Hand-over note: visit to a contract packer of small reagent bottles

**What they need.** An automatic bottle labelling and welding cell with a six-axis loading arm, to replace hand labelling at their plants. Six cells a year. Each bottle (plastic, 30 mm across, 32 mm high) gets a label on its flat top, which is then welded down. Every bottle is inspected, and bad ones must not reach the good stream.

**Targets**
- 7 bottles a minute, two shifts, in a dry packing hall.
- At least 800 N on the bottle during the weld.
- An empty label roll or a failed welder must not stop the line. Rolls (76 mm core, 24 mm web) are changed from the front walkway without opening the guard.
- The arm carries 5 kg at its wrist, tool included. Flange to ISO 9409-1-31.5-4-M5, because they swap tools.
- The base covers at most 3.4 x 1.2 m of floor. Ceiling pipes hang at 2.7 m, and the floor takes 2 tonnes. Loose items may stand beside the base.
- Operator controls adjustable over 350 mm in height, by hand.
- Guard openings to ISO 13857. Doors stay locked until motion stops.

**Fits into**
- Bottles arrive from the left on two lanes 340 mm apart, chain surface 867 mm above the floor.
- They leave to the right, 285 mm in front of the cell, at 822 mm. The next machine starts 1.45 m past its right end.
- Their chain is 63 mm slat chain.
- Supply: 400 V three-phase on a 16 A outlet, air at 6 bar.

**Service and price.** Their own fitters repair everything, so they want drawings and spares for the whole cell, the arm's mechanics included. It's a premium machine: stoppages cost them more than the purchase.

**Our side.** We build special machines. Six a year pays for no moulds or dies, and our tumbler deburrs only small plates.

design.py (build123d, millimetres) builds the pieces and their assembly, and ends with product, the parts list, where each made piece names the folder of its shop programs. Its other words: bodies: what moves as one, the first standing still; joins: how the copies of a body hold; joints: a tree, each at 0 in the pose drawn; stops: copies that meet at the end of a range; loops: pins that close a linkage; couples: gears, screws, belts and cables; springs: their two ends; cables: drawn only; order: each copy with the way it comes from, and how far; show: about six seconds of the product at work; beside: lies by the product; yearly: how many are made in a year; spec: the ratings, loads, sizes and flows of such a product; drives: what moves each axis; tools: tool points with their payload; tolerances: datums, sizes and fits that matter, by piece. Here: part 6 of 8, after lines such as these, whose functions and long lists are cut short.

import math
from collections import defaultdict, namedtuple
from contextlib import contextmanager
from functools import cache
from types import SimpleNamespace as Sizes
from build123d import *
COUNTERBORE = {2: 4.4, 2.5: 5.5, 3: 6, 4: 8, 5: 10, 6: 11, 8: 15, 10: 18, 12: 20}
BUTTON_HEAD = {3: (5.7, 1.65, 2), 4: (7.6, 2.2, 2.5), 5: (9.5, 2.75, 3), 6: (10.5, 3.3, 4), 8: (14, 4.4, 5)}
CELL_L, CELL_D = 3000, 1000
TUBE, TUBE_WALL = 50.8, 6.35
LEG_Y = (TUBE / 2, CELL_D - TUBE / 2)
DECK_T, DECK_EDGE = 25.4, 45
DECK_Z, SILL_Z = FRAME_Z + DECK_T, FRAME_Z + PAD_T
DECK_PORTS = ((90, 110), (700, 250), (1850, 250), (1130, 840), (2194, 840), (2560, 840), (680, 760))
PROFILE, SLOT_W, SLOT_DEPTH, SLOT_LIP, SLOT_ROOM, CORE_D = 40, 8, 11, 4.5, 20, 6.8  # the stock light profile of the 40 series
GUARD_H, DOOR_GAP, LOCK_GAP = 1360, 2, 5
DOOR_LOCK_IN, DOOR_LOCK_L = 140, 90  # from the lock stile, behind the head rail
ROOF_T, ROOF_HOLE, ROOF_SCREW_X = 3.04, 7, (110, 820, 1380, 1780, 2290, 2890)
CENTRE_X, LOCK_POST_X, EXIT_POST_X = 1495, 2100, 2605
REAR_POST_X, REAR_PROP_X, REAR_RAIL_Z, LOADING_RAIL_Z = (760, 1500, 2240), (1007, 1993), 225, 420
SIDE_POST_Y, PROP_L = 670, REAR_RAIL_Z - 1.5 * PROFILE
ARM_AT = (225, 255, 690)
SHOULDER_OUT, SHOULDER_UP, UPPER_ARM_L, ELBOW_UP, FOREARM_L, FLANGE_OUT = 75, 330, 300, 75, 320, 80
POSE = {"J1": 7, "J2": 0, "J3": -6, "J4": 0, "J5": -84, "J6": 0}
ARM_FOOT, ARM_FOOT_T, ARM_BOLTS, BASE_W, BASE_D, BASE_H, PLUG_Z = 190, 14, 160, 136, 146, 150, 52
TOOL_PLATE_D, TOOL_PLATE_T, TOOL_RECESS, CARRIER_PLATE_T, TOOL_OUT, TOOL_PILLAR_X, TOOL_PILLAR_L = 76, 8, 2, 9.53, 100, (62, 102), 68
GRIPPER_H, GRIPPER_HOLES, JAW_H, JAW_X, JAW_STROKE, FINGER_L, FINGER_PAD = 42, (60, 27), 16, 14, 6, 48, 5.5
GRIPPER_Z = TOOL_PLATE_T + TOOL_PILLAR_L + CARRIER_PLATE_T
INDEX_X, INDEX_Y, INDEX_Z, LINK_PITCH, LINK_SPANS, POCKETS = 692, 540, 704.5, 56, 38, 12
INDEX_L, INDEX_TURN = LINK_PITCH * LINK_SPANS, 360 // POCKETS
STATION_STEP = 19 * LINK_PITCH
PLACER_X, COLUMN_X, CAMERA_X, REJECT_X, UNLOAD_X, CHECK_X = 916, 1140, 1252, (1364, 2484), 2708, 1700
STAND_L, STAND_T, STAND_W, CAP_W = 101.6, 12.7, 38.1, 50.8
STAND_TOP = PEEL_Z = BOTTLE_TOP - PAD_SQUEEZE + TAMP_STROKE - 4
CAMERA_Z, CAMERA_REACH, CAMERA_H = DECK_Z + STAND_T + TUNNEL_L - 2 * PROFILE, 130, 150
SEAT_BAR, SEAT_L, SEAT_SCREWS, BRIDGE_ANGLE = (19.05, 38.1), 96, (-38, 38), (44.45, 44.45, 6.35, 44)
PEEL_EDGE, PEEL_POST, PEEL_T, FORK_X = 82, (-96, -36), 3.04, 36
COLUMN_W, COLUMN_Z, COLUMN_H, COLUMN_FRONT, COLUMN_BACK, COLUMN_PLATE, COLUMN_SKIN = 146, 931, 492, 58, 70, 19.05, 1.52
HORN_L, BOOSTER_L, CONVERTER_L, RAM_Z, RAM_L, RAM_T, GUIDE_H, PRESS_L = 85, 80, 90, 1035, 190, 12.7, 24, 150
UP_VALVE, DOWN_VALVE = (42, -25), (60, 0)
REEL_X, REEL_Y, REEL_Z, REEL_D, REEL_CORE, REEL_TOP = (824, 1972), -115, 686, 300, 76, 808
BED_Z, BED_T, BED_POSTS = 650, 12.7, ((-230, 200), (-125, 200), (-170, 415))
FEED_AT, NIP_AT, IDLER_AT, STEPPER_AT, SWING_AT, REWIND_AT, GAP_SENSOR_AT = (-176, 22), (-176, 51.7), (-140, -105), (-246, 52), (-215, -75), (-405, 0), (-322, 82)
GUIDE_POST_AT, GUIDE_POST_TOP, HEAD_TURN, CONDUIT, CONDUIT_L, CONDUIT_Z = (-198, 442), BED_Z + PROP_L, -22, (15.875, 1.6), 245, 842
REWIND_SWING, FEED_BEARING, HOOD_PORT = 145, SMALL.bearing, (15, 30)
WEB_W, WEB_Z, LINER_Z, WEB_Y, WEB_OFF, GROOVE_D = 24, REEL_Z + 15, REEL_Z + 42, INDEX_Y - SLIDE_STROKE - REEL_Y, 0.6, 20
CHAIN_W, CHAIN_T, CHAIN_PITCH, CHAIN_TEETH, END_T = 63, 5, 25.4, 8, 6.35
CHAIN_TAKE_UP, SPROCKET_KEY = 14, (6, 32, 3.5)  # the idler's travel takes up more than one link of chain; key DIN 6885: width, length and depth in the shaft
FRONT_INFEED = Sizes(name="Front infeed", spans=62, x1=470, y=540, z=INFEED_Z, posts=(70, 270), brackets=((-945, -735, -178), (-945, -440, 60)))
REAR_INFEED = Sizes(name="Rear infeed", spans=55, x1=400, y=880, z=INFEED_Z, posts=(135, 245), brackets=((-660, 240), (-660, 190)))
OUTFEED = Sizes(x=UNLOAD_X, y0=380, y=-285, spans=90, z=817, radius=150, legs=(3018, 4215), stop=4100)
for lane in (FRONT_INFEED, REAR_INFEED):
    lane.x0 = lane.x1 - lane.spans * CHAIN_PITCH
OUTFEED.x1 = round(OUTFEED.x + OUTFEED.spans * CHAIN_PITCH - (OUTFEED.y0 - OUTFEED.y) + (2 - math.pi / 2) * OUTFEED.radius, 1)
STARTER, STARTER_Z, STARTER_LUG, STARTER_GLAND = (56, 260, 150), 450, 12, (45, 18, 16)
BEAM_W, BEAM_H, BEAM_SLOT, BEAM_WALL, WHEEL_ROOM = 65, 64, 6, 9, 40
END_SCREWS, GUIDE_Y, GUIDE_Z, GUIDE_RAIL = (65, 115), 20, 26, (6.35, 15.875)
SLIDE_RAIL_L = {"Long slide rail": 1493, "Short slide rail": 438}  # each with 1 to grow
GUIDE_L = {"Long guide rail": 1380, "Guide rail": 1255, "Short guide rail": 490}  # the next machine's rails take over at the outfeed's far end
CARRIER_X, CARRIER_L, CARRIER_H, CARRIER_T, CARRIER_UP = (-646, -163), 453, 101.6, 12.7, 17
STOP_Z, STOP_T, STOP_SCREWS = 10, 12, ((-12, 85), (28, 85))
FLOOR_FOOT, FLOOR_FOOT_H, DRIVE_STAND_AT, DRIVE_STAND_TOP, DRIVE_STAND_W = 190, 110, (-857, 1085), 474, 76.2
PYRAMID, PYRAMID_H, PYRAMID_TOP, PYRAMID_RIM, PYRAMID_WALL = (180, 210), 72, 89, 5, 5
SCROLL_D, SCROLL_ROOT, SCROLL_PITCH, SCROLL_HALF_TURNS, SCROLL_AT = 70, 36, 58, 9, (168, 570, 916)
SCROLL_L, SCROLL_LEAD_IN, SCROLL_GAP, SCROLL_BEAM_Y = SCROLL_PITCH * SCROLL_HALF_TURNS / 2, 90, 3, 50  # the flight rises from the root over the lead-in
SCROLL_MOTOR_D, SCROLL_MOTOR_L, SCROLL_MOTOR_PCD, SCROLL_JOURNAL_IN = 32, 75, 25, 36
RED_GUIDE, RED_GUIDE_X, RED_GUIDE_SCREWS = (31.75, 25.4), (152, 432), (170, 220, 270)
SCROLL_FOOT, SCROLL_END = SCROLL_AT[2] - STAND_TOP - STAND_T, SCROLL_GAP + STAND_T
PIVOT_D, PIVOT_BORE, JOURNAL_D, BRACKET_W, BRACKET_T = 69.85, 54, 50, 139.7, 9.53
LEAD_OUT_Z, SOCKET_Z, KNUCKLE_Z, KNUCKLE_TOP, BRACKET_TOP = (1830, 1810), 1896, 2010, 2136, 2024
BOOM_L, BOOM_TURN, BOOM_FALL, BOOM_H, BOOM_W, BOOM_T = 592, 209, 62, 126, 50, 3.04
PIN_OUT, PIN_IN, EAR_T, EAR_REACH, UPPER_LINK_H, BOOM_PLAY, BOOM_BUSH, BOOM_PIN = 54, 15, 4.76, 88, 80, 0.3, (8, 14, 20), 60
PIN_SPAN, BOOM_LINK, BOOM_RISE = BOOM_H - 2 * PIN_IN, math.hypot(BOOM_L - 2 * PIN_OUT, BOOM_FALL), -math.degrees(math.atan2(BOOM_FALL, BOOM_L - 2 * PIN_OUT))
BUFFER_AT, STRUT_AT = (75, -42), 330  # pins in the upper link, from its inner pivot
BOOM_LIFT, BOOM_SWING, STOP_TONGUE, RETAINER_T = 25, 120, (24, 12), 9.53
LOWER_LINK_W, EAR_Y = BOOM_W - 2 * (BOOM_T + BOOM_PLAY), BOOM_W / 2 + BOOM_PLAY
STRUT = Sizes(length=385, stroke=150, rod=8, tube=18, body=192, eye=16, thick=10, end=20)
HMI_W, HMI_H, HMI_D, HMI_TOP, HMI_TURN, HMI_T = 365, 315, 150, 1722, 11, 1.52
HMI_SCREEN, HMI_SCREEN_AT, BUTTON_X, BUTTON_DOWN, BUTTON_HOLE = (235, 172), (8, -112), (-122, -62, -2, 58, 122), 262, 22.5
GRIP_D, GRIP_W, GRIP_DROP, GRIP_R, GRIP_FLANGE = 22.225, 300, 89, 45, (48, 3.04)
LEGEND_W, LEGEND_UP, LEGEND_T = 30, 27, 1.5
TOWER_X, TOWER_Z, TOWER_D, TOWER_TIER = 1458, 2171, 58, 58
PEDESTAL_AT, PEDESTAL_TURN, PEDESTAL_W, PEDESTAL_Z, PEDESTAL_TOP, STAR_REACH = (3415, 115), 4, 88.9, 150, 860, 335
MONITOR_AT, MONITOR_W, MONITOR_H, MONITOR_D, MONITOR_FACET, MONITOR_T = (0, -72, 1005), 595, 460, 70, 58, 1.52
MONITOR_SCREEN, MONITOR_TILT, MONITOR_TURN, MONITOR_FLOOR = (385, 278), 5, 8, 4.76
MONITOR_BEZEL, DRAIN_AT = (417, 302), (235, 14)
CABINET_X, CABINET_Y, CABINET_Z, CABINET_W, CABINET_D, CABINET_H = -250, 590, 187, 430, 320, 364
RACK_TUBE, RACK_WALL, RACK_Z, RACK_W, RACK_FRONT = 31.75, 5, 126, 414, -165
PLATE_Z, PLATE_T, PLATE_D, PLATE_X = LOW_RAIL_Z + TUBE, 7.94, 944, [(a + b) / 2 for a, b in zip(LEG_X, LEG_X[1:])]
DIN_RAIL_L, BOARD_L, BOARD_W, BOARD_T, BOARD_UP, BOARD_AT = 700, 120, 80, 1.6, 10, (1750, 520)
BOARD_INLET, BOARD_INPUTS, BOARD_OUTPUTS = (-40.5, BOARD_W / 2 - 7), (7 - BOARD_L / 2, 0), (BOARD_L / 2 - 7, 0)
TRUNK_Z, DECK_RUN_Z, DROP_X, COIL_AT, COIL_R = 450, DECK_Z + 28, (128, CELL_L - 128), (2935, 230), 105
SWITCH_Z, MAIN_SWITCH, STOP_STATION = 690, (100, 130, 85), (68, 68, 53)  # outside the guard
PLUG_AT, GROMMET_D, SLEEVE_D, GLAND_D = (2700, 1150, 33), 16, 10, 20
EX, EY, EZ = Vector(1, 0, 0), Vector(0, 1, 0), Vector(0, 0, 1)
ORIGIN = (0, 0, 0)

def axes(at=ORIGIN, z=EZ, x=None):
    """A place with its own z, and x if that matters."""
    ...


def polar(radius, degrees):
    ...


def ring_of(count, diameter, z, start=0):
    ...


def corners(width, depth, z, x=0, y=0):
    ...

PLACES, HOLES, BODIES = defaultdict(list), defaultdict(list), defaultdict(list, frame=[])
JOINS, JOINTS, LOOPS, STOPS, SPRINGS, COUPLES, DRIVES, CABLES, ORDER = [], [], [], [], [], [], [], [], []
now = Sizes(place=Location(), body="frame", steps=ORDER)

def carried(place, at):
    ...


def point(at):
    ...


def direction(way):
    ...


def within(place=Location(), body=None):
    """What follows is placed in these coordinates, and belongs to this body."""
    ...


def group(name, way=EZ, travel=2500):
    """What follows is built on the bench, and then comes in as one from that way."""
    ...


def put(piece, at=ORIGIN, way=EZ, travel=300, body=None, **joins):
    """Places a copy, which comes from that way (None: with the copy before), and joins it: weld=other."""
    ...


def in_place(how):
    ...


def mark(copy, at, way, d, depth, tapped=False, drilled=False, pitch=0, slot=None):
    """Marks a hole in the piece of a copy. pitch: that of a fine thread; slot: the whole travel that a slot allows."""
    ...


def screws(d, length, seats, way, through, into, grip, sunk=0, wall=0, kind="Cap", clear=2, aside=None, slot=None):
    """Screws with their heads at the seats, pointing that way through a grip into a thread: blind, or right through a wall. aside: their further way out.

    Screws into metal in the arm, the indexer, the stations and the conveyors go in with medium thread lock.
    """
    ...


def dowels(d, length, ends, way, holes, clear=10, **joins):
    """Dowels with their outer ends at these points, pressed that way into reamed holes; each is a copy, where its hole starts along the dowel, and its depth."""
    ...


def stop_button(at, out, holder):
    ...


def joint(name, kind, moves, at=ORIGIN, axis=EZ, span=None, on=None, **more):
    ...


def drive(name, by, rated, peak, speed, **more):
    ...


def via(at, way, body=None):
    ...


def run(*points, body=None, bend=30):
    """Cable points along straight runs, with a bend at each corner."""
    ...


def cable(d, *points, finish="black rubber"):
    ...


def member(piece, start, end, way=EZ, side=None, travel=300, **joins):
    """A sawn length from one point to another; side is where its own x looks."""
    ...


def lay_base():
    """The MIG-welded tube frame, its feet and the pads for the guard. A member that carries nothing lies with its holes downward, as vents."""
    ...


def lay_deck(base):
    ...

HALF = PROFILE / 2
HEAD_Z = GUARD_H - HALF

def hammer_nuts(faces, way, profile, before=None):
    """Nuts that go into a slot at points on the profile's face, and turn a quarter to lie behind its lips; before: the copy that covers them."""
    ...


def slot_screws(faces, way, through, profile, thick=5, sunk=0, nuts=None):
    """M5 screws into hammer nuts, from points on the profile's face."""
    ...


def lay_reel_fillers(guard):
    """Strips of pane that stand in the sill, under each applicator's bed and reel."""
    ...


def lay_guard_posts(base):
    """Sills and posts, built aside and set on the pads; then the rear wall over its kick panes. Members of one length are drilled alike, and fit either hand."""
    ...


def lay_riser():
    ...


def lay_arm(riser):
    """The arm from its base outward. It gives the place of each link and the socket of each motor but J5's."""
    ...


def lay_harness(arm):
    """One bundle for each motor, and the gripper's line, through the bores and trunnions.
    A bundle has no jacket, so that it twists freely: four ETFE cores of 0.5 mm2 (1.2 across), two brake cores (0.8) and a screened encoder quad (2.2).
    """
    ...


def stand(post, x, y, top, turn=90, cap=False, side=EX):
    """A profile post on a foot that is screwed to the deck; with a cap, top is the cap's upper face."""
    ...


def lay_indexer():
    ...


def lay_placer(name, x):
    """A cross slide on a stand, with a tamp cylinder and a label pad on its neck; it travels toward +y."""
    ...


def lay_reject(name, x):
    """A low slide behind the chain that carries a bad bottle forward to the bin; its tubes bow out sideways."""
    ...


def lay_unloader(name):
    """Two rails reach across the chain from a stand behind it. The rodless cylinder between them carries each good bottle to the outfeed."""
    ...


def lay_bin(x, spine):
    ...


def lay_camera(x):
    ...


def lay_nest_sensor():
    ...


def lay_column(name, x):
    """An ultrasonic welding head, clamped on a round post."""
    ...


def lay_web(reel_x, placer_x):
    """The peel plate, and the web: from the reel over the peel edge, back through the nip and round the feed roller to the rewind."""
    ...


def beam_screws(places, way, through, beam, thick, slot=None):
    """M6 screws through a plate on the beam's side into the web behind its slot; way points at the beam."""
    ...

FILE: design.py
def lay_conveyor_end(name, beam, motor=None, motor_side=EY):
    """The wheel at x = 0 between two plates on a beam that runs toward +x: an idler, or a sprocket on its gear motor."""
    centre, plates = Vector(0, 0, -BEAM_H / 2), {}
    for way in (motor_side, -motor_side):
        plates[way.Y] = put({"Hung": "Hung drive plate", "Conveyor": "Drive end plate", None: "Idler end plate"}[motor], axes(centre + way * (BEAM_W + END_T) / 2, -EY), way, 30)
        beam_screws(END_SCREWS, -way, plates[way.Y], beam, END_T, None if motor else EX * CHAIN_TAKE_UP)
        if way != motor_side:
            continue
        with within(axes(centre, way, EX * way.Y)):
            out = BEAM_W / 2 + END_T
            if motor:
                unit = put(f"{motor} gear motor", (0, 0, out)), put("Conveyor motor shaft", (0, 0, out), None, body=name)
                screws(5, 16, ring_of(4, 52, out - 3, 45 * (way.Y < 0)), EZ, plates[way.Y], unit[0], 3, END_T - 3, kind="Button")
                put("Sprocket key", axes((0, SPROCKET_KEY[2] - 10, 0), -EY, EZ), -EY, 20, name)
                wheel = put("Conveyor sprocket", way=-EZ, travel=80, body=name)
                drive(name, unit, 20, 35, 360)
            else:
                unit = [put("Conveyor axle", way=-EZ, travel=80)]
                wheel = put("Conveyor idler", way=-EZ, travel=80, body=name)
    for side, plate in () if motor else plates.items():
        screws(8, 25, [centre + EY * side * out], -EY * side, plate, unit[0], END_T, kind="Button")
    joint(name, "hinge", name, centre, motor_side)
    return wheel, unit[0]


def lay_guides(beam, rails, brackets):
    """The near and the far rail, each as its piece and the x at which it ends."""
    for way, (piece, end), places in zip((-EY, EY), rails, brackets):
        rail = member(piece, *[Vector(x, 0, GUIDE_Z) + way * GUIDE_Y for x in (end - GUIDE_L[piece], end)], -way, travel=12)
        step = now.steps.pop()
        for x in places:
            bracket = put("Guide bracket", axes(Vector(x, 0, -BEAM_H / 2) + way * BEAM_W / 2, EZ, EX * way.Y), way, 30, clamp=rail)
            beam_screws([x], -way, bracket, beam, 6)
        now.steps.append(step)


def lay_beam(name, x0, x1, way=EZ):
    """A beam with a slide rail on each lip: the upper run's slats lie on them, and the return run hangs from them by its tabs."""
    with group(name.lower() + " beam", way, 300):
        beam = member(name + " beam", (x0, 0, -BEAM_H / 2), (x1, 0, -BEAM_H / 2))
        rail = max((piece for piece in SLIDE_RAIL_L if SLIDE_RAIL_L[piece] <= x1 - x0), key=SLIDE_RAIL_L.get)
        long = SLIDE_RAIL_L[rail]
        for end in [x1 - k * (long + 1) for k in range(int(x1 - x0) // long)]:
            for z, up, side in ((0, 1, 1), (0, 1, -1), (-BEAM_H, -1, 1), (-BEAM_H, -1, -1)):
                member(rail, *[(end - long, 0, z), (end, 0, z)][::side * up], -EX, EY * side, x1 - x0 + 10, clamp=beam)
    return beam


def lay_bottle_stop(place, side, seat):
    with within(place):
        stop = put("Bottle stop" if side > 0 else "Rear bottle stop", axes((0, 0, STOP_T / 2), EZ * side))
        screws(6, 25, [(x, y * side, STOP_T) for x, y in STOP_SCREWS], -EZ, stop, seat, STOP_T, wall=STAND_T * (side < 0), kind="Button")


def lay_infeed(track, hung):
    """A lane that ends at a stop over its last wheel, where the arm picks."""
    name, length = track.name.lower(), track.x1 - track.x0
    way, packing = (-EY, 0) if hung else (EY, CARRIER_T)
    stands = {x: stand("Stand post", x, track.y - way.Y * (BEAM_W / 2 + packing + HALF), STAND_TOP, 0 if hung else 90, side=EX if hung else EY) for x in track.posts}
    with within((track.x0, track.y, track.z)):
        with group(name):
            beam = lay_beam(track.name, WHEEL_ROOM, length - WHEEL_ROOM)
            left = lay_conveyor_end(name if hung else name + " idler", beam, "Hung" if hung else None)
            with within(Location((length, 0, 0), 180)):
                right = lay_conveyor_end(name + " idler" if hung else name, beam, None if hung else "Conveyor", -EY)
            chain = put(f"{track.name} chain")
            in_place("wound")
            rails = [("Long guide rail", length - 20) if hung else ("Guide rail", RED_GUIDE_X[0] - 2 - track.x0)] * 2
            lay_guides(beam, rails, [[x - track.x0 for x in side] for side in track.brackets])
            if not hung:
                y, z = -(BEAM_W + packing) / 2, CARRIER_UP - CARRIER_H / 2
                for x in [x - track.x0 for x in CARRIER_X]:
                    carrier = member("Infeed carrier", (x, y, z), (x + CARRIER_L, y, z), -EY)
                    beam_screws((x + 25, x + 200, x + 390), EY, carrier, beam, packing)
                guide = put("Scroll guide", (RED_GUIDE_X[0] - track.x0, GUIDE_RAIL[0] / 2 - GUIDE_Y, CARRIER_UP))
                screws(5, 25, [(x - track.x0, y, CARRIER_UP + 15) for x in RED_GUIDE_SCREWS], -EZ, guide, carrier, 15, RED_GUIDE[1] - 15, kind="Button")
                lay_bottle_stop((length, 0, STOP_Z), 1, right[1])
        for x, post in stands.items():
            if hung:
                screws(6, 45, [Vector(x - track.x0, BEAM_W / 2 + PROFILE - SLOT_DEPTH, -BEAM_H / 2)], way, post, beam, PROFILE - SLOT_DEPTH + BEAM_SLOT, SLOT_DEPTH, BEAM_WALL, "Button")
            else:
                screws(6, 45, [(x - track.x0, SLOT_DEPTH - PROFILE - packing - BEAM_W / 2, z) for z in (-BEAM_H / 2, OUTFEED.z - track.z - BEAM_H / 2)], way, post, carrier, PROFILE - SLOT_DEPTH, SLOT_DEPTH, packing, "Button")
    if hung:
        (x0, y), (x1, _) = STOP_SCREWS
        top = STAND_TOP + STAND_T
        lay_bottle_stop((track.x1, track.y, top), -1, stand("Stand post", track.x1 + (x0 + x1) / 2, track.y - y, top, 0, True))
    COUPLES.append({"follows": name + " idler", "drive": name, "between": [right[0], left[0]] if hung else [left[0], right[0]], "belt": chain})
    return left[1]


def floor_foot(x, y, into, wall=0, piece="Floor foot", high=FLOOR_FOOT_H):
    screws(8, 45, [(x, y, high - 30)], EZ, put(piece, (x, y, 0), -EZ), into, 30, high - 30, wall, "Button")


def lay_infeeds():
    lay_infeed(FRONT_INFEED, False)
    x, y = DRIVE_STAND_AT
    with group("drive stand"):
        tube = member("Drive stand tube", (x, y, PYRAMID_H + 9.53), (x, y, DRIVE_STAND_TOP - 9.53))
        caps = [put("Pedestal cap", (x, y, z), way, weld=tube) for z, way in ((PYRAMID_H, -EZ), (DRIVE_STAND_TOP - 9.53, EZ))]
        floor_foot(x, y, caps[0], 9.53, "Pyramid foot", PYRAMID_H)
    stand_steps = [now.steps.pop(-2), {**now.steps.pop(), "from": [0, 1, 0]}]
    motor = lay_infeed(REAR_INFEED, True)
    now.steps += stand_steps
    screws(8, 30, [(x, y, DRIVE_STAND_TOP + 12)], -EZ, motor, caps[1], 12, wall=9.53)
    x, y, z = SCROLL_AT
    foot = Vector(x + SCROLL_L / 2, y + SCROLL_BEAM_Y, z - SCROLL_FOOT)
    cap = stand("Stand post", *foot, 0, True)
    with group("feed screw"):
        beam = put("Scroll beam", foot)
        with within(axes(SCROLL_AT, EX, EY)):
            def bracket_screws(bracket, at, way):
                screws(5, 25, [(SCROLL_BEAM_Y, up - SCROLL_FOOT, at) for up in (9, 29)], way, bracket, beam, STAND_T, kind="Button")

            bracket = put("Scroll bracket", (0, 0, -SCROLL_END), -EZ)
            bracket_screws(bracket, -SCROLL_END, EZ)
            unit = put("Feed screw motor", (0, 0, -SCROLL_END), -EZ), put("Feed screw motor shaft", (0, 0, -SCROLL_END), None, body="feed screw")
            screws(3, 12, ring_of(3, SCROLL_MOTOR_PCD, 7 - SCROLL_END), -EZ, bracket, unit[0], 7, STAND_T - 7)
            with within(body="feed screw"):
                put("Dowel 8x60", (0, 0, SCROLL_L - SCROLL_JOURNAL_IN), glue=put("Feed screw", glue=unit[1]))
            with within((0, 0, SCROLL_L + SCROLL_GAP)), group("feed screw bearing", EZ, 50):
                bracket = put("Scroll bracket")
                put("Boom bush", (0, 0, 1 - SCROLL_GAP), press=bracket)
            bracket_screws(bracket, SCROLL_L + SCROLL_END, -EZ)
    screws(6, 45, [foot + Vector(dx, 0, 34) for dx in SEAT_SCREWS], -EZ, beam, cap, 34, SEAT_BAR[1] - 34, STAND_T, "Button")
    with within(axes(SCROLL_AT, EX, EY)):
        joint("feed screw", "hinge", "feed screw")
    drive("feed screw", unit, 1, 1.5, 720)


def lay_outfeed():
    r = OUTFEED.radius
    first, second = OUTFEED.y0 - OUTFEED.y - r, OUTFEED.x1 - OUTFEED.x - r
    entry, discharge = Location((OUTFEED.x, OUTFEED.y0, OUTFEED.z), -90), Location((OUTFEED.x1, OUTFEED.y, OUTFEED.z), 180)
    post = stand("Stand post", OUTFEED.x + BEAM_W / 2 + HALF, 170, STAND_TOP, side=-EX)
    with group("outfeed"):
        centre = (OUTFEED.x + r, OUTFEED.y + r, OUTFEED.z)
        bend = put("Bend frame", centre)
        beams, legs, wheels = [], [], {}
        for name, place in (("bend wheel", Location(centre)), ("return wheel", axes(Vector(centre) - EZ * BEAM_H, -EZ))):
            wheels[name] = put("Bend wheel", place, None, body=name)
            joint(name, "hinge", name, place.position)
        for place, piece, length, name, motor in ((entry, "Outfeed entry", first, "outfeed idler", None), (discharge, "Outfeed", second, "outfeed", "Conveyor")):
            with within(place):
                beams.append(lay_beam(piece, WHEEL_ROOM, length, -EX))
                screws(6, 25, [(length - 28, BEAM_SLOT - BEAM_W / 2, -BEAM_H / 2)], EY, beams[-1], bend, BEAM_WALL + 0.1, BEAM_SLOT, kind="Button")
                wheels[name], _ = lay_conveyor_end(name, beams[-1], motor, -EY if motor else EY)
                lay_guides(beams[-1], [("Long guide rail" if motor else "Short guide rail", length - 1)] * 2, [(240, 395, 945, 1413) if motor else (155, 380)] * 2)
        chain = put("Outfeed chain", centre)  # its edge rolls on the two wheels of the bend
        in_place("wound")
        COUPLES.append({"follows": "outfeed idler", "drive": "outfeed", "ratio": 1, "between": [wheels["outfeed idler"], wheels["outfeed"]], "belt": chain})
        with within(discharge):
            for x in [OUTFEED.x1 - x for x in OUTFEED.legs]:
                brackets = [(way, put("Leg bracket", axes(Vector(x, 0, -BEAM_H / 2) - way * BEAM_W / 2, EZ, EX * way.Y), -way)) for way in (EY, -EY)]
                faces = [Vector(x, 0, -BEAM_H / 2 - 135) - way * HALF for way, _ in brackets]
                with group(f"outfeed leg {len(legs) + 1}", -EZ, 300):
                    leg = member("Profile 623", (x, 0, FLOOR_FOOT_H - OUTFEED.z), (x, 0, -BEAM_H - 20))
                    nuts = [hammer_nuts([at], way, leg) for at, (way, _) in zip(faces, brackets)]
                legs.append(leg)
                for (way, bracket), at, fitted in zip(brackets, faces, nuts):
                    beam_screws([x], way, bracket, beams[1], 8)
                    slot_screws([at], way, bracket, leg, 8 + BEAM_W / 2 - HALF - 14, 14, fitted)
                with within((0, 0, -OUTFEED.z)):
                    floor_foot(x, 0, leg)
    at = Vector(OUTFEED.legs[0], OUTFEED.y + HALF, STARTER_Z)
    slot_screws([at + EZ * z for z in (-STARTER_LUG, STARTER[2] + STARTER_LUG)], -EY, put("Outfeed switch box", at, EX, 100), legs[0])
    with within(entry):
        screws(6, 45, [(OUTFEED.y0 - 170, BEAM_W / 2 + PROFILE - SLOT_DEPTH, -BEAM_H / 2)], -EY, post, beams[0], PROFILE - SLOT_DEPTH + BEAM_SLOT, SLOT_DEPTH, BEAM_WALL, "Button")

def lay_swing_arm(guard, roof):
    top, head = SILL_Z + GUARD_H + ROOF_T, guard.heads[HALF]
    backing = put("Swing arm backing", (CENTRE_X, 38.1 / 2, top))
    screws(8, 100, [(CENTRE_X + dx, HALF, top + 70) for dx in (-58, 58)], -EZ, (backing, roof), head, 70 + ROOF_T + SLOT_DEPTH, 25.25, PROFILE - 2 * SLOT_DEPTH)
    for dx in (-58, 58):
        mark(head, (CENTRE_X + dx, HALF, top - ROOF_T), -EZ, 9, SLOT_DEPTH)
        mark(roof, (CENTRE_X + dx, HALF, top), -EZ, 12, ROOF_T)
    mark(roof, (TOWER_X, 56, top), -EZ, GROMMET_D, ROOF_T)
    put("Cable grommet", (TOWER_X, 56, top), press=roof)
    post = guard.posts[CENTRE_X - HALF, HALF]
    for z in LEAD_OUT_Z:
        mark(post, (CENTRE_X - HALF, 0, z), EY, SLEEVE_D, PROFILE)
        put("Lead sleeve", axes((CENTRE_X - HALF, PROFILE, z), EY), EY, 25, press=post)
        put("Lead sleeve", axes((CENTRE_X - HALF, 0, z), -EY), -EY, 25, press=post)
    put("Tower pole", (TOWER_X, HALF, top + 95.25))
    mark(backing, (TOWER_X, HALF, top + 95.25), -EZ, 12, 18, True, True)
    for k, piece in enumerate(("Green lamp", "Amber lamp", "Red lamp")):
        put(piece, (TOWER_X, HALF, TOWER_Z + 24 + k * TOWER_TIER), None)
    with within((CENTRE_X, -BRACKET_T - PIVOT_D / 2, 0)):
        with group("swing arm socket", -EY, 300):
            bracket = put("Swing arm bracket", (0, BRACKET_T + PIVOT_D / 2, SOCKET_Z))
            socket = put("Swing arm socket", (0, 0, SOCKET_Z), -EY, weld=bracket)
            put("Swing arm bush", (0, 0, KNUCKLE_Z - 2), press=socket)
            put("Swing arm bush", axes((0, 0, SOCKET_Z), -EZ), -EZ, press=socket)
        face = PIVOT_D / 2
        screws(6, 45, [(dx, face, SILL_Z + HEAD_Z) for dx in (-45, 45)], EY, bracket, head, BRACKET_T + SLOT_DEPTH, wall=PROFILE - 2 * SLOT_DEPTH, kind="Button")
        screws(6, 25, [(dx, face, BRACKET_TOP - 40) for dx in (-45, 45)], EY, bracket, backing, BRACKET_T, kind="Button")
        joint("swing arm", "hinge", "swing arm", (0, 0, KNUCKLE_Z), EZ, (0, BOOM_SWING), holds_by="hand")  # the friction of its bushes keeps it where it is left
        with within(Location(ORIGIN, BOOM_TURN), "swing arm"):
            with group("swing arm", EZ, 400):
                knuckle, tube, link = lay_boom()
            retainer = put("Swing arm retainer", (0, 0, SOCKET_Z - 2.1), -EZ, 30)
            screws(6, 25, ring_of(4, 37.5, SOCKET_Z - 2.1 - RETAINER_T), EZ, retainer, knuckle, RETAINER_T, kind="Button")
            STOPS.extend({"joint": "swing arm", "at": end, "between": [retainer, bracket]} for end in (0, BOOM_SWING))
            lines, port = [], KNUCKLE_TOP - BOOM_FALL - 55
            for y in (-4, 4):
                lines.append(run((0, y, SOCKET_Z - 24), (0, y, KNUCKLE_Z + 75), (40, y, KNUCKLE_Z + 75)))
                with within(link, "upper link"):
                    lines[-1] += run((BUFFER_AT[0] - 25, 3.7 * y, -24), (BOOM_LINK - 60, 3.7 * y, -24))
                lines[-1] += run((BOOM_L - 40, y, port), (BOOM_L, y, port), (BOOM_L, y, HMI_TOP + 70), body="drop tube")
            with within(Location((BOOM_L, 0, HMI_TOP), HMI_TURN - BOOM_TURN), "drop tube"):
                with within(body="operator panel"), group("operator panel", -EZ, 80):
                    spigot, flange = lay_operator_panel()
                    lines[0] += run((0, 4, 0), (0, 4, -30), (0, 30, -110), (0, -25, -110))
                    lines[1] += run((0, -4, 0), (0, -4, -30), (BUTTON_X[-1], 30, -90), (BUTTON_X[-1], 30, -BUTTON_DOWN), (BUTTON_X[-1], 50 - HMI_D / 2, -BUTTON_DOWN))
                joint("panel swivel", "hinge", "operator panel", span=(-45, 45), holds_by=[spigot, flange])  # it turns further when the arm is swung out
                for way in (EX, -EX):
                    screws(5, 16, [way * PIVOT_D / 2 + EZ * 48], -way, (tube, spigot), spigot, 7, wall=15, kind="Button")
    return lines


def lay_boom_link(side, strip, width, way, pivots):
    """A welded channel along x, with two bushes at each pivot."""
    flanks = [put(side, (0, y * (width - BOOM_T) / 2, 0), EY * y) for y in (-1, 1)]
    put(strip, (0, 0, way * (PIN_IN - BOOM_T / 2)), EZ * way, weld=flanks)
    now.steps[-2:] = now.steps[:-3:-1]
    for flank, out in zip(flanks, (-EY, EY)):
        for x in pivots:
            put("Boom bush", axes(EX * x + out * (EAR_Y - 0.1), -out), out, 30, press=flank)
    return flanks


def boom_pin(at, plates, inside, thick):
    """A dowel across the boom, pressed into the plate on each side."""
    dowels(BOOM_BUSH[0], BOOM_PIN, [Vector(at) - EY * BOOM_PIN / 2], EY, [(plates[0], BOOM_PIN / 2 - inside - thick, thick), (plates[1], BOOM_PIN / 2 + inside, thick)])


def lay_boom():
    """Two nested links keep the drop tube upright as the panel is raised by its grip; a gas spring between them bears the weight."""
    upper, middle = Vector(PIN_OUT, 0, KNUCKLE_TOP - PIN_IN), KNUCKLE_TOP - BOOM_H / 2
    lower, across_boom = upper - EZ * PIN_SPAN, Vector(BOOM_L - 2 * PIN_OUT, 0, -BOOM_FALL)
    top_link, low_link = [Location(at, (0, -BOOM_RISE, 0)) for at in (upper, lower)]
    anchor = carried(top_link, EX * STRUT_AT)
    along = (anchor - lower).normalized()
    knuckle = put("Swing arm knuckle", (0, 0, KNUCKLE_Z))
    ears = [put("Boom ear", (0, y * (EAR_Y + EAR_T / 2), middle), EX, weld=knuckle) for y in (-1, 1)]
    with group("upper link", EZ, 200):
        with within(top_link, "upper link"):
            flanks = lay_boom_link("Boom upper side", "Boom top", BOOM_W, 1, (0, STRUT_AT, BOOM_LINK))
            at = (BUFFER_AT[0], 0, BUFFER_AT[1])
            buffer = put("Boom buffer", axes(at, EY), -EZ)
            boom_pin(at, flanks, BOOM_W / 2 - BOOM_T, BOOM_T)
        strut = [put(f"Gas spring {half}", axes(at, along.cross(EY), along), way, body=f"gas spring {half}") for half, at, way in (("tube", anchor, -EZ), ("rod", lower, None))]
        put(f"Dowel {BOOM_BUSH[0]}x{BOOM_PIN}", axes(anchor - EY * BOOM_PIN / 2, EY), -EY, BOOM_PIN + 10, "gas spring tube", press=strut[0])
    with within(low_link, "lower link"), group("lower link", EX - EZ * 3, 200):
        edge, _ = lay_boom_link("Boom lower side", "Boom bottom", LOWER_LINK_W, -1, (0, BOOM_LINK))
    for at in (upper, lower):
        boom_pin(at, ears, EAR_Y, EAR_T)
    with within(body="drop tube"):
        with group("drop tube", EX, 200):
            tube = member("Drop tube", (BOOM_L, 0, HMI_TOP + 16), (BOOM_L, 0, KNUCKLE_TOP - BOOM_FALL))
            ears = [put("Boom ear", Location((BOOM_L, y * (EAR_Y + EAR_T / 2), middle - BOOM_FALL), 180), -EX, weld=tube) for y in (-1, 1)]
            put("Tube cap", (BOOM_L, 0, KNUCKLE_TOP - BOOM_FALL), press=tube)
        for at in (upper, lower):
            boom_pin(at + across_boom, ears, EAR_Y, EAR_T)
    put("Tube cap", (0, 0, KNUCKLE_TOP), press=knuckle)
    span = [end - BOOM_RISE for end in (-BOOM_LIFT, BOOM_LIFT)]
    joint("panel lift", "hinge", "upper link", upper, -EY, span, holds_by=strut)
    joint("lower link", "hinge", "lower link", lower, -EY)
    joint("drop tube", "hinge", "drop tube", upper + across_boom, -EY, on="upper link")
    joint("gas spring eye", "hinge", "gas spring rod", lower, -EY)
    joint("gas spring", "slide", "gas spring tube", anchor - along * STRUT.body, along, on="gas spring rod")
    LOOPS.extend({"between": bodies, "at": point(at), "axis": direction(EY)} for bodies, at in ((["lower link", "drop tube"], lower + across_boom), (["gas spring tube", "upper link"], anchor)))
    STOPS.extend({"joint": "panel lift", "at": end, "between": [buffer, edge]} for end in span)
    return knuckle, tube, top_link


def lay_operator_panel():
    front = -HMI_D / 2
    shell = put("Panel shell")
    sides = {x: put("Panel side", Location((x * HMI_W / 2, 0, -HMI_H / 2), (0, 90 + 90 * x, 0)), EX * x, weld=shell) for x in (-1, 1)}
    flange, spigot = put("Swivel flange"), put("Swivel spigot", way=None, body="drop tube")
    screws(5, 12, corners(104, 50, -HMI_T), EZ, shell, flange, HMI_T, wall=12, kind="Button")
    for x in (-1, 1):
        put("Grip flange", (x * GRIP_W / 2, front + 25, -HMI_H), -EZ)
    grip = put("Panel grip", (0, front + 25, -HMI_H - GRIP_FLANGE[1]), -EZ)
    screws(8, 25, [(x * GRIP_W / 2, front + 25, HMI_T - HMI_H) for x in (-1, 1)], -EZ, shell, grip, HMI_T + GRIP_FLANGE[1], kind="Button", aside=EY * 200)
    face = axes((HMI_SCREEN_AT[0], front, HMI_SCREEN_AT[1]), -EY)
    put("Terminal", face, -EY, clamp=shell)
    put("Terminal screen", face, None)
    for piece, x in zip(("Reset button", "Cycle stop button", "Start button", "Mode button", "Emergency stop collar"), BUTTON_X):
        legend = [put("Legend plate", axes((x, front, -BUTTON_DOWN), -EY), -EY)] if x in BUTTON_X[:3] else []
        put(piece, axes((x, front - LEGEND_T * len(legend), -BUTTON_DOWN), -EY), -EY, clamp=[shell, *legend])
    for x in BUTTON_X[:-1]:  # the emergency stop has its own four-core lead to the safety controller
        for pole, colour in ((x - 5, "brown"), (x + 5, "blue")):
            cable(2, *run((pole, front + 45 - LEGEND_T * (x in BUTTON_X[:3]), -BUTTON_DOWN), (pole, 10, -BUTTON_DOWN), (pole / 2, 10, -160), (pole / 2, front + 50, -160)), finish=colour + " rubber")
    stop_button((BUTTON_X[-1], front - 16, -BUTTON_DOWN), -EY, "Emergency stop collar-1")
    back = put("Panel back", (0, -front, 0), EY)
    for x, side in sides.items():
        screws(3, 8, [(x * (HMI_W / 2 - 14), -front, dz - HMI_H / 2) for dz in (-125, 125)], -EY, back, side, HMI_T, wall=HMI_T)
    return spigot, flange


def lay_monitor():
    with within(Location((*PEDESTAL_AT, 0), PEDESTAL_TURN)), group("monitor", EZ):
        column = member("Pedestal column", (0, 0, PEDESTAL_Z + 9.53), (0, 0, PEDESTAL_TOP - 9.53))
        caps = [put("Pedestal cap", Location((0, 0, z), turn), way, weld=column) for z, turn, way in ((PEDESTAL_Z, 0, -EZ), (PEDESTAL_TOP - 9.53, MONITOR_TURN, EZ))]
        star = put("Star foot", way=-EZ)
        for turn in (45, 135, 225, 315):
            put("Star foot cap", Location(ORIGIN, turn), None)
        screws(8, 30, [(x, 0, PEDESTAL_Z - 15) for x in (-25, 25)], EZ, star, caps[0], 15, PEDESTAL_Z - 100, 9.53)
        with within(Location(ORIGIN, MONITOR_TURN)):
            head = put("Monitor head", (0, 0, PEDESTAL_TOP))
            screws(8, 30, [(x, 0, PEDESTAL_TOP + 15) for x in (-25, 25)], -EZ, head, caps[1], 15, MONITOR_AT[2] - PEDESTAL_TOP - 15, 9.53)
        with within(Location(ORIGIN, MONITOR_TURN) * Location(MONITOR_AT, (-MONITOR_TILT, 0, 0))):
            edge = MONITOR_W / 2 - MONITOR_T - 6.35
            with group("monitor case"):
                shell = put("Monitor shell")
                bars = {x: member("Monitor back bar", (x, MONITOR_D - 6.35, MONITOR_FLOOR), (x, MONITOR_D - 6.35, MONITOR_H - 20), EY, weld=shell) for x in (-edge, edge)}
                floor = put("Monitor floor", way=-EZ, weld=[shell, *bars.values()])
                put("Monitor top", (0, 0, MONITOR_H - MONITOR_T), weld=shell)
            screws(5, 16, corners(76, 30, MONITOR_FLOOR, 0, MONITOR_D / 2), -EZ, floor, head, MONITOR_FLOOR, kind="Button")
            face = axes((0, 0, MONITOR_H / 2 + 28), -EY)
            computer = put("Monitor", face, -EY, clamp=shell)
            put("Monitor screen", face, None, glue=computer)
            put("Monitor bezel", face, None, glue=computer)
            screws(5, 16, [(side * DRAIN_AT[0], DRAIN_AT[1], 0) for side in (-1, 1)], EZ, (), floor, 0, wall=MONITOR_FLOOR, kind="Button")  # they plug the drain holes
            back = put("Monitor back", (0, MONITOR_D, 0), EY)
            for x, bar in bars.items():
                screws(5, 12, [(x, MONITOR_D + MONITOR_T, z) for z in (50, MONITOR_H - 50)], -EY, back, bar, MONITOR_T, wall=12.7, kind="Button")
            x = 60 - MONITOR_W / 2
            put("Cable grommet", axes((x, MONITOR_D + MONITOR_T, 50), EY), EY, press=back)
            line = run((x - 20, MONITOR_D + 40, -60), (x, MONITOR_D + 40, 50), (x, 35, 50), (x, 35, 200), (12 - MONITOR_SCREEN[0] / 2, 35, 200))
    return star, line


def lay_controller():
    half, level = RACK_TUBE / 2, RACK_Z - RACK_TUBE / 2
    with within((CABINET_X, CABINET_Y + CABINET_D / 2 - 15, 0)), group("controller", -EY):
        rails, before = {}, []
        for y in (RACK_FRONT, RACK_FRONT + RACK_W):
            left = member("Rack leg", (-RACK_W / 2, y, 40), (-RACK_W / 2, y, RACK_Z), EY, weld=before[:1])
            rails[y] = member("Rack rail", (half - RACK_W / 2, y, level), (RACK_W / 2 - half, y, level), weld=left)
            legs = left, member("Rack leg", (RACK_W / 2, y, 40), (RACK_W / 2, y, RACK_Z), weld=[rails[y]] + before[1:])
            if y < 0:
                front = legs
                before = [member("Rack rail", (x, y + half, level), (x, y + RACK_W - half, level), side=-EX, weld=leg) for x, leg in zip((-RACK_W / 2, RACK_W / 2), legs)]
        feet = [put("Rack foot", at, -EZ, press=leg) for at, leg in zip(corners(RACK_W, RACK_W, 0, 0, RACK_FRONT + RACK_W / 2), (front[0], legs[0], front[1], legs[1]))]
        transformer = put("Controller transformer", (0, 0, RACK_Z))
        for y, rail in rails.items():
            screws(5, 12, [(0, y + math.copysign(5, y), RACK_Z + 3)], -EZ, transformer, rail, 3, wall=RACK_WALL, kind="Button")
        cabinet = put("Controller cabinet", (0, -14, CABINET_Z))
        panel, _ = [put("Controller " + piece, (0, -14, CABINET_Z), None) for piece in ("switch panel", "isolator")]
        stop_button((-15, -14 - CABINET_D / 2 - 20, CABINET_Z + CABINET_H - 62), -EY, panel)
        screws(5, 12, [(x, CABINET_D / 2 - 14, CABINET_Z + 3) for x in (-130, 130)], -EZ, cabinet, transformer, 3, kind="Button")
    return feet[0]


def lay_controls(base):
    """Power, logic and air on three plates in the base. It gives the top of each unit, where its leads start."""
    tops, z = defaultdict(list), PLATE_Z + PLATE_T
    rows = {"Power plate": {250: (("Isolator and breakers", -220, 78), ("Safety contactor", -60, 100), ("Safety contactor", 20, 100), ("Control supply", 150, 125)),
                            650: (("Conveyor inverter", -250, 135), ("Conveyor inverter", -150, 135), ("Conveyor inverter", -50, 135), ("Index amplifier", 100, 180))},
            "Logic plate": {250: (("Sequence controller", -170, 105), ("Safety controller", 60, 115), ("Feed driver", 180, 100), ("Feed driver", 250, 100))}, "Air plate": {}}
    lugged = {"Logic plate": (("Weld generator", -180, 700, 250, 130),), "Air plate": (("Weld generator", -180, 700, 250, 130), ("Valve manifold", -150, 300, 300, 70), ("Air service unit", 220, 300, 200, 190))}
    for k, (name, x) in enumerate(zip(rows, PLATE_X), 1):
        plate = put(name, (x, CELL_D / 2, PLATE_Z), -EY, 1100)
        for y, edge in zip(LEG_Y, (38, CELL_D - 38)):
            screws(5, 16, [(x + dx, edge, z) for dx in (-300, 300)], -EZ, plate, base.low_rails[k, y], PLATE_T, wall=TUBE_WALL, kind="Button")
        for y, units in rows[name].items():
            rail = put("Mounting rail", (x, y, z), EZ, 60)
            screws(5, 12, [(x + dx, y, z + 1) for dx in (-340, 340)], -EZ, rail, plate, 1, wall=PLATE_T, kind="Button")
            for piece, dx, high in units:
                put(piece, (x + dx, y, z), EZ, 60, clamp=rail)
                tops[piece].append(Vector(x + dx, y, z + high))
        for piece, dx, y, wide, high in lugged.get(name, ()):
            screws(5, 12, [(x + dx + side * (wide / 2 + 11), y, z + 3) for side in (-1, 1)], -EZ, put(piece, (x + dx, y, z), EZ, 60), plate, 3, wall=PLATE_T, kind="Button")
            tops[piece].append(Vector(x + dx, y, z + high))
        tops["earth"].append(earth_stud(plate, (x - 290, 130, z), EZ, PLATE_T))
        if name == "Air plate":
            mark(plate, tops["Air service unit"][0] - EZ * 190, -EZ, 26, PLATE_T)
        if name == "Logic plate":
            spots = corners(BOARD_L - 10, BOARD_W - 10, z, *BOARD_AT)
            posts = [put("Board standoff", at, EZ, 60) for at in spots]
            board = put("Lamp driver board", (*BOARD_AT, z + BOARD_UP), EZ, 60)
            tops["Lamp driver board"] = [Vector(*BOARD_AT, z + BOARD_UP + BOARD_T) + Vector(at) for at in (BOARD_OUTPUTS, BOARD_INLET, BOARD_INPUTS)]
            for at, post in zip(spots, posts):
                mark(plate, at, -EZ, 3, PLATE_T, True)
                screws(3, 8, [Vector(at) + EZ * (BOARD_UP + BOARD_T)], -EZ, board, post, BOARD_T)
    return tops


TAKEN = defaultdict(int)


def next_spot(name, pitch):
    """Spreads the leads that share a port or a row of terminals."""
    TAKEN[name] += 1
    return Vector(polar(pitch * math.sqrt(TAKEN[name] - 0.5), 137.5 * TAKEN[name]))


def from_unit(top, x, y):
    """Up from a unit's terminals, and across under the deck to a place."""
    start, z = top + next_spot(tuple(top), 5), TRUNK_Z + next_spot("trunk", 3.5).X
    return [start, (start.X, start.Y, z), (x, y, z)]


def through_deck(top, port, z):
    x, y, _ = Vector(DECK_PORTS[port]) + next_spot(port, 6.5)
    return [*from_unit(top, x, y), (x, y, z)]


def earth_stud(copy, at, out, wall):
    screws(5, 12, [at], -out, (), copy, 0, wall=wall, kind="Button", clear=SLOT_DEPTH)
    return Vector(at) + out * BUTTON_HEAD[5][1]


def gland(end, y):
    """Grips a lead where it passes the first or the last plate."""
    put("Cable gland", (DROP_X[end], y, PLATE_Z), -EZ, 15)
    mark("Air plate-1" if end else "Power plate-1", (DROP_X[end], y, PLATE_Z), EZ, GLAND_D, PLATE_T, True)


def under_frame(top, end, y, z):
    gland(end, y)
    return [*from_unit(top, DROP_X[end], y), (DROP_X[end], y, z)]


def lay_supplies(units, guard):
    """Mains, 24 V, the stop circuit, the field bus and air, from unit to unit."""
    isolator, supply, sequence, safety, amplifier, valves, air = [units[name][0] for name in (
        "Isolator and breakers", "Control supply", "Sequence controller", "Safety controller", "Index amplifier", "Valve manifold", "Air service unit")]
    _, board_inlet, board_inputs = units["Lamp driver board"]
    contactors, powered = units["Safety contactor"], [amplifier, *units["Conveyor inverter"], *units["Weld generator"]]
    for d, colour, source, loads in ((9, "black", isolator, [contactors[0], supply]), (9, "black", contactors[0], contactors[1:]), (8, "black", contactors[1], powered),
                                     (5, "blue", supply, [sequence, safety, board_inlet, valves, amplifier, *units["Feed driver"]]),
                                     (5, "yellow", safety, [*contactors, air, *units["Feed driver"]]),
                                     (5, "#6b3fa0", sequence, [safety, board_inputs, valves, *powered, *units["Feed driver"]]), (8, "blue", air, [valves])):
        for load in loads:
            end = load + next_spot(tuple(load), 5)
            cable(d, *run(*from_unit(source, end.X, end.Y), end), finish=colour + " rubber")
    for earth in units["earth"]:
        cable(5, *run(*from_unit(isolator, earth.X, earth.Y), earth), finish="green and yellow rubber")
    x, y = DECK_PORTS[0]
    sill = (x + 110, PROFILE - SLOT_DEPTH, SILL_Z + HALF)
    mark(guard.sills[HALF], (sill[0], PROFILE, sill[2]), -EY, COUNTERBORE[5], SLOT_DEPTH)
    cable(5, *run(*through_deck(isolator, 0, DECK_RUN_Z + 12), (x + 70, y, DECK_RUN_Z + 12), earth_stud(DECK, (x + 70, y, DECK_Z), EZ, DECK_T)), finish="green and yellow rubber")
    cable(5, *run(*through_deck(isolator, 0, DECK_RUN_Z), (x + 60, y - 25, DECK_RUN_Z), (sill[0], y - 25, sill[2]), earth_stud(guard.sills[HALF], sill, EY, PROFILE - 2 * SLOT_DEPTH)), finish="green and yellow rubber")
    put("Mains plug", axes(PLUG_AT, EY), EY)
    coil = [via((COIL_AT[0] + u, COIL_AT[1] + v, 7 + 3.3 * k), (-v, u, 0)) for k in range(16, -1, -1) for u, v in [polar(COIL_R - 2 * (k % 5), -90 * k)]]
    at = Vector(REAR_PROP_X[1], CELL_D, SWITCH_Z)
    slot_screws([at + EZ * dz for dz in (-50, 50)], -EY, put("Main switch", axes(at, EY), EY), guard.props[1], 5, MAIN_SWITCH[2] - 5)
    inlet, outlet = [at + Vector(dx, 40, -MAIN_SWITCH[1] / 2) for dx in (-30, -3)]
    cable(13, *run(*under_frame(isolator, 1, 760, 90), (outlet.X, 760, 90), (outlet.X, outlet.Y, 90), outlet, bend=45))
    cable(13, *run(inlet, (inlet.X, inlet.Y, 7), (inlet.X, 850, 7), (COIL_AT[0] - 170, 600, 7), (COIL_AT[0] - 170, 120, 7), (COIL_AT[0] - 60, 120, 60), bend=60), *coil, *run((COIL_AT[0] + COIL_R, 400, 7), (PLUG_AT[0], 800, 7), (PLUG_AT[0], 1000, 7), bend=60), via(PLUG_AT, EY))
    back = CABINET_Y + CABINET_D - 39
    for d, source, y, x, z, face in ((9, contactors[1], 820, -330, RACK_Z + 30, back + 24), (7, safety, 850, -300, 260, back), (6, sequence, 880, -190, 260, back)):
        cable(d, *run(*under_frame(source, 0, y - 60, 60), (x, y - 60, 60), (x, back + 95, 60), (x, back + 95, z), (x, face, z)))
    x, y, z = ARM_AT
    stud_at = Vector(x - ARM_BOLTS / 2 - 4, y - 15, z + ARM_FOOT_T)
    cable(5, *run(*through_deck(isolator, 0, stud_at.Z + 45), stud_at + EZ * 45, earth_stud("Arm base-1", stud_at, EZ, ARM_FOOT_T)), finish="green and yellow rubber")
    port = DECK_PORTS[0][0] - 12, DECK_PORTS[0][1] + 12
    cable(6, *run(*through_deck(valves, 0, z + PLUG_Z + 12), (x, 100, z + PLUG_Z + 12), (x, y - BASE_D / 2 - 13, z + PLUG_Z + 12)), finish="blue rubber")
    gland(0, 700)
    cable(14, *run((-120, back, 260), (-120, back + 95, 260), (-120, back + 95, 40), (-120, 700, 40), (DROP_X[0], 700, 40), (DROP_X[0], 700, 400), (*port, 400), (*port, 620), (port[0], 105, z + PLUG_Z), (x, 105, z + PLUG_Z),
                   (x, y - BASE_D / 2 - 13, z + PLUG_Z), bend=45))


def lay_stop_stations(safety, guard):
    """An emergency stop at the rear doors, one at the right rear corner, and one by the outfeed's drive, each on its own two channels."""
    x, y, z = OUTFEED.legs[0] - STARTER[0] / 2 - 7, OUTFEED.y + BEAM_W / 2 + 28, OUTFEED.z - BEAM_H / 2
    to_outfeed = [(DROP_X[1] + 15, -40, 45), (x + 40, y + 100, 8), (x + 42, y + 50, 45), (x + 42, y - 30, 200), (x + 20, y, 330), (x, y, STARTER_Z - 40), (x, y, z - 12), (OUTFEED.stop - 60, y, z - 12), (OUTFEED.stop, y, z - 90)]
    for holder, at, out, gland_at, way in ((guard.props[0], (REAR_PROP_X[0], CELL_D, SWITCH_Z), EY, (0, 580, 100), [(REAR_PROP_X[0], 580, 100)]),
                                           (guard.posts[CELL_L - HALF, CELL_D - HALF], (CELL_L - HALF, CELL_D, SWITCH_Z), EY, (1, SIDE_POST_Y, 100), [(DROP_X[1], CELL_D + 25, 100)]),
                                           ("Outfeed beam-1", (OUTFEED.stop, OUTFEED.y - BEAM_W / 2, z), -EY, (1, 90, 80), to_outfeed)):
        along, slot, web = (EX, BEAM_SLOT, BEAM_WALL) if way is to_outfeed else (EZ, SLOT_DEPTH, HALF - SLOT_DEPTH)
        with within(axes(at, out, along)):
            box = put("Stop station", travel=60)
            screws(5, 25, [(dx, 0, 5) for dx in (-27, 27)], -EZ, box, holder, 5 + slot, STOP_STATION[2] - 5, web, "Button", 40)
            stop_button((0, 0, STOP_STATION[2] + 16), EZ, box)
        line, entry = [*under_frame(safety, *gland_at), *way], Vector(at) + out * 25 - EZ * STOP_STATION[1] / 2
        cable(6, *run(*line, (entry.X, entry.Y, line[-1][2]), entry))


def lay_field_wiring(units, slides, panel_lines, monitor_line):
    """A lead or hose to each motor, cylinder, sensor, switch and lamp."""
    sequence, safety, valves, board = [units[name][0] for name in ("Sequence controller", "Safety controller", "Valve manifold", "Lamp driver board")]
    inverters, drivers, top = units["Conveyor inverter"], units["Feed driver"], COLUMN_Z + COLUMN_H
    cable(10, *run(*through_deck(units["Index amplifier"][0], 5, INDEX_Z), (INDEX_X + INDEX_L - 40, 850, INDEX_Z)))
    x, y = FRONT_INFEED.x1, FRONT_INFEED.y + BEAM_W / 2 + END_T + 78
    cable(8, *run(*through_deck(inverters[0], 6, 670), (x, 760, 670), (x, y, 670)))
    x, y, z = DRIVE_STAND_AT[0] + 300, REAR_INFEED.y + BEAM_W / 2 + END_T + 112, DRIVE_STAND_TOP + 95
    cable(8, *run(*under_frame(inverters[1], 0, 920, 100), (DROP_X[0], y, 100), (x + 110, y, 100), (x + 110, y, z), (x, y, z)))
    x, y, z = OUTFEED.legs[0], OUTFEED.y + BEAM_W / 2 + END_T + 40, OUTFEED.z - BEAM_H / 2
    inlet, outlet = [Vector(x + STARTER_GLAND[2], OUTFEED.y + HALF + STARTER_GLAND[0], STARTER_Z + up) for up in (-STARTER_GLAND[1], STARTER[2] + STARTER_GLAND[1])]
    cable(8, *run(*under_frame(inverters[2], 1, 135, 80), (DROP_X[1], -40, 40), (x - 20, y + 80, 8), (x - 10, y + 35, 40), (x - 14, y - 40, 200), (x - 14, y - 40, 320), inlet - EZ * 50, inlet, bend=45))
    cable(8, *run(outlet, (outlet.X, outlet.Y, z), (OUTFEED.x1 - 150, y - 15, z), (OUTFEED.x1 - 120, y, z - 150), (OUTFEED.x1 - 38, y, z - 150), bend=45))
    x, y, z = Vector(SCROLL_AT) - EX * (SCROLL_END + SCROLL_MOTOR_L - 10)
    cable(5, *run(*through_deck(drivers[0], 6, DECK_RUN_Z), (x, 700, DECK_RUN_Z), (x, 700, z), (x, y + SCROLL_MOTOR_D / 2, z)))
    for port, unit in zip((1, 2, 3, 5, 5), slides):
        for line in [unit.switches, *unit.air]:
            (x, rear, z), source = line[0][1], sequence if line is unit.switches else valves
            y = rear + math.copysign(35, rear - INDEX_Y)
            cable(4, *run(*through_deck(source, port, DECK_RUN_Z), (x, y, DECK_RUN_Z), (x, y, z), (x, rear, z), bend=25), *line[1:])
    cable(4, *run(*through_deck(sequence, 4, DECK_RUN_Z), (CHECK_X, 790, DECK_RUN_Z), (CHECK_X, 790, PEEL_Z + 15), (CHECK_X, INDEX_Y + 184, PEEL_Z + 15)))
    for k, step in enumerate((0, STATION_STEP)):
        x, seam = COLUMN_X + step, INDEX_Y + COLUMN_BACK + COLUMN_PLATE / 2
        cable(6, *run(*through_deck(units["Weld generator"][k], 3 + k, top + 35), (x + 52, 740, top + 35), (x + 52, INDEX_Y + 40, top + 35), (x + 52, INDEX_Y + 40, RAM_Z + 60), bend=20),
              via((x + 58, INDEX_Y, RAM_Z - 20), -EY), via((x + 55, INDEX_Y - 35, RAM_Z + 70), EZ, f"column {k + 1}"), via((x + 21, INDEX_Y, RAM_Z + 130), -EX, f"column {k + 1}"))
        cable(6, *run(*through_deck(valves, 3 + k, top + 27), (x - 52, 740, top + 27), (x - 52, INDEX_Y + 26, top + 27)))
        cable(6, *run(*through_deck(valves, 3 + k, top + 20)), via((x + 45, INDEX_Y + 110, top + 95), -EY), via((x + UP_VALVE[0], INDEX_Y + UP_VALVE[1], top + 50), -EZ))
        cable(5, *run(*through_deck(sequence, 3 + k, 1295), (x + 110, 720, 1295), (x + 110, seam + 14, 1295)))
        x, z = CAMERA_X + step, CAMERA_Z + 6.35
        cable(5, *run(*through_deck(sequence, 3 + k, DECK_RUN_Z), (x, 745, DECK_RUN_Z), (x, 745, z - 30)), via((x - 30, INDEX_Y + 90, z + CAMERA_H), (0, -0.5, 1)), via((x - 15, INDEX_Y + 35, z + CAMERA_H + 100), (0.3, -1, 0)), via((x, INDEX_Y, z + CAMERA_H), -EZ))
        cable(3, *run(*through_deck(board, 3 + k, DECK_RUN_Z), (x - 30, 745, DECK_RUN_Z), (x - 30, 745, CAMERA_Z - 7), (x - 30, INDEX_Y + 33, CAMERA_Z - 7)))
        lay_applicator_leads(k, (drivers[k], sequence, valves), slides[k])
    for y, off in ((HALF, HALF + 24), (CELL_D - HALF, -HALF - 24)):
        z, stops = SILL_Z + HEAD_Z - 12, sorted(place.position.X for place in PLACES["Door switch"] if abs(place.position.Y - y) < PROFILE)
        lane = y + math.copysign(HALF + 11, off)
        cable(4, *run(*through_deck(safety, 0, DECK_RUN_Z), (48, 56, 720), (48, 56, z - 40), (100, y + off * 1.5, z - 40), (stops[0] - DOOR_LOCK_L / 2 - 30, lane, z), (stops[0] - DOOR_LOCK_L / 2, lane, z)), finish="grey rubber")
        for a, b in zip(stops, stops[1:]):
            cable(4, *run((a + DOOR_LOCK_L / 2, lane, z), (b - DOOR_LOCK_L / 2, lane, z)), finish="grey rubber")
    x = CENTRE_X - HALF
    for (d, colour, source, y), z, line in zip(((7, "grey", sequence, 80), (5.5, "grey", safety, 70)), LEAD_OUT_Z, panel_lines):
        cable(d, *run(*through_deck(source, 2, DECK_RUN_Z), (x + 80, y + 70, DECK_RUN_Z), (x, y, 660), (x, y, z), (x, -5, z)), *line, finish=colour + " rubber")
    cable(5, *run(*through_deck(board, 2, DECK_RUN_Z), (x + 80, 165, DECK_RUN_Z), (TOWER_X, 56, 680), (TOWER_X, 56, BRACKET_TOP + 25), (TOWER_X, HALF + 10, BRACKET_TOP + 25)), finish="grey rubber")
    x, y, _ = monitor_line[0][1]
    cable(10, *run(*under_frame(sequence, 1, 420, 25), (x - 70, 400, 6), (x - 70, y, 6), (x - 15, y, 700), bend=60), *monitor_line)


def lay_applicator_leads(k, sources, slide):
    """Motor, signal and air lines loop over the front of the bed to its valve block, which serves the label pad, the air assist, the rewind and the sensors."""
    home, low, swing = Vector(REEL_X[k], REEL_Y), BED_Z - BED_T - 30, f"rewind arm {k + 1}"
    for n, (source, colour) in enumerate(zip(sources, ("#f2c820", "#b02a35", "#2f6fb5"))):
        line = run(*through_deck(source, 1 + k, low), home + (-95 + 8 * n, 260, low + 13), home + (-95 + 8 * n, 90, low + 13), bend=20)
        with within(home):
            cable(6, *line, via((-110 + 12 * n, 0, low), -EY), via((-170 + 12 * n, -120, low), -EX), via((-270 + 30 * n, -140, BED_Z), (0, 0.3, 1)), via((-255 + 20 * n, -25, BED_Z + 42), (0, 0.6, -1)), finish=colour + " rubber")
    x, y, z = home.X + STEPPER_AT[0] + HOOD_PORT[0], home.Y + STEPPER_AT[1], BED_Z + HOOD_PORT[1]
    cable(6, *run(*through_deck(sources[0], 1 + k, low), (x - 60, 230, low), (x - 60, 200, z), (x, 130, z), (x, y + 23.5, z), bend=20))
    with within(home):
        def along_bed(n, *more):
            flat = [(-110, -35 + 6 * n), (-55 - 6 * n, -20 + 4 * n), (-55 - 6 * n, 66 - 3 * n), (-104 - 5 * n, 112 - 3 * n), (-104 - 5 * n, 182 - 5 * n), *more]
            return [(u, v, BED_Z + 3.5) for u, v in flat]

        def to_head(n):
            """Under both strands, up into the conduit, and out over its post."""
            head, z = Location((*GUIDE_POST_AT, 0), HEAD_TURN), CONDUIT_Z + 5 * n - 7.5
            rise, past = [carried(head, (0, y, z)) for y in (-HALF - CONDUIT_L - 16 - 5 * n, 12)]
            return [*along_bed(n, (-250, 182 - 5 * n)), (rise.X, rise.Y, BED_Z + 60), rise, past]

        peel, inlet = Vector(PLACER_X + k * STATION_STEP + PEEL_POST[0] - home.X, WEB_Y, PEEL_Z), slide.inlet - home
        cable(4, *run((-193, -34, BED_Z + 21), (-160, -34, BED_Z + 21), *along_bed(0, (inlet.X, inlet.Y)), inlet), finish="blue rubber")
        cable(4, *run((-193, -20, BED_Z + 21), (-160, -20, BED_Z + 21), *to_head(1), *[peel + Vector(PEEL_EDGE - 1.5, y, -10.5) for y in (-80, -40)], bend=18), finish="blue rubber")
        cable(3, via((-193, -25, BED_Z + 12), EX), via((-175, -150, BED_Z + 5), (0, -1, -0.5)), via((-80, -135, BED_Z - 85), EX), via((0, -115, BED_Z - 55), EZ))
        # the leads to the rewind arm hang in bights that last for its whole swing
        cable(4, via((-277, -25, BED_Z + 10), -EX), via((-305, -90, BED_Z - 30), -EZ), via((-320, -70, low - 105), (-0.5, 1, 0)), via((REWIND_AT[0] + 33, 0, low - 20), -EX, swing))
        top = BED_Z - BED_T + 180
        cable(3, via((-277, -20, BED_Z + 20), -EX), via((-292, -62, BED_Z + 75), EZ), via((-298, -30, BED_Z + 105), EY), via((-304, 18, BED_Z + 45), EY), via((GAP_SENSOR_AT[0] - 10, GAP_SENSOR_AT[1] - 25, top), EZ, swing))
        cable(2.2, via((GAP_SENSOR_AT[0] - 18, GAP_SENSOR_AT[1] - 45, top), -EZ, swing), via((-305, -70, BED_Z + 50), (0.3, -1, -0.3)),
              *run((-250, -95, BED_Z + 20), (-170, -55, BED_Z + 12), *to_head(2), *[peel + Vector(FORK_X, y, PEEL_T + 5) for y in (-75, -34)], bend=18))

def reach(x, y, z, roll=0):
    """The arm's joint values that bring the finger tips to a place, pointing down."""
    dx, dy, _ = Vector(x, y) - Vector(polar(TOOL_OUT, -roll)) - Vector(ARM_AT)
    out, up = math.hypot(dx, dy) - SHOULDER_OUT, z + FLANGE_OUT + GRIPPER_Z + GRIPPER_H + 2 + FINGER_L - ARM_AT[2] - SHOULDER_UP
    span, forearm = math.hypot(out, up), math.hypot(FOREARM_L, ELBOW_UP)
    corner = lambda a, b, c: math.degrees(math.acos((a * a + b * b - c * c) / (2 * a * b)))
    turn, lean = math.degrees(math.atan2(-dx, dy)), math.degrees(math.atan2(out, up)) - corner(UPPER_ARM_L, span, forearm)
    lift = corner(UPPER_ARM_L, forearm, span) - 90 - math.degrees(math.atan2(ELBOW_UP, FOREARM_L))
    return {name: round(angle - POSE[name], 1) for name, angle in zip(POSE, (turn, lean, lift, 0, lean - lift - 90, turn + roll))}


base = lay_base()
units = lay_controls(base)
DECK = lay_deck(base)
stations = (0, STATION_STEP)
for reel_x, x in zip(REEL_X, stations):
    lay_web(reel_x, PLACER_X + x)
spine = lay_indexer()
for x in REJECT_X:
    lay_bin(x - 15, spine)
for x in stations:
    lay_camera(CAMERA_X + x)
slides = [lay_placer(f"placer {n}", PLACER_X + x) for n, x in enumerate(stations, 1)]
slides += [lay_reject(f"reject {n}", x) for n, x in enumerate(REJECT_X, 1)]
for n, x in enumerate(stations, 1):
    lay_column(f"column {n}", COLUMN_X + x)
lay_nest_sensor()
riser = lay_riser()
guard = lay_guard_posts(base)
lay_infeeds()
arm = lay_arm(riser)
lay_harness(arm)
lay_outfeed()
slides += [lay_unloader("unload")]
lay_reel_fillers(guard)
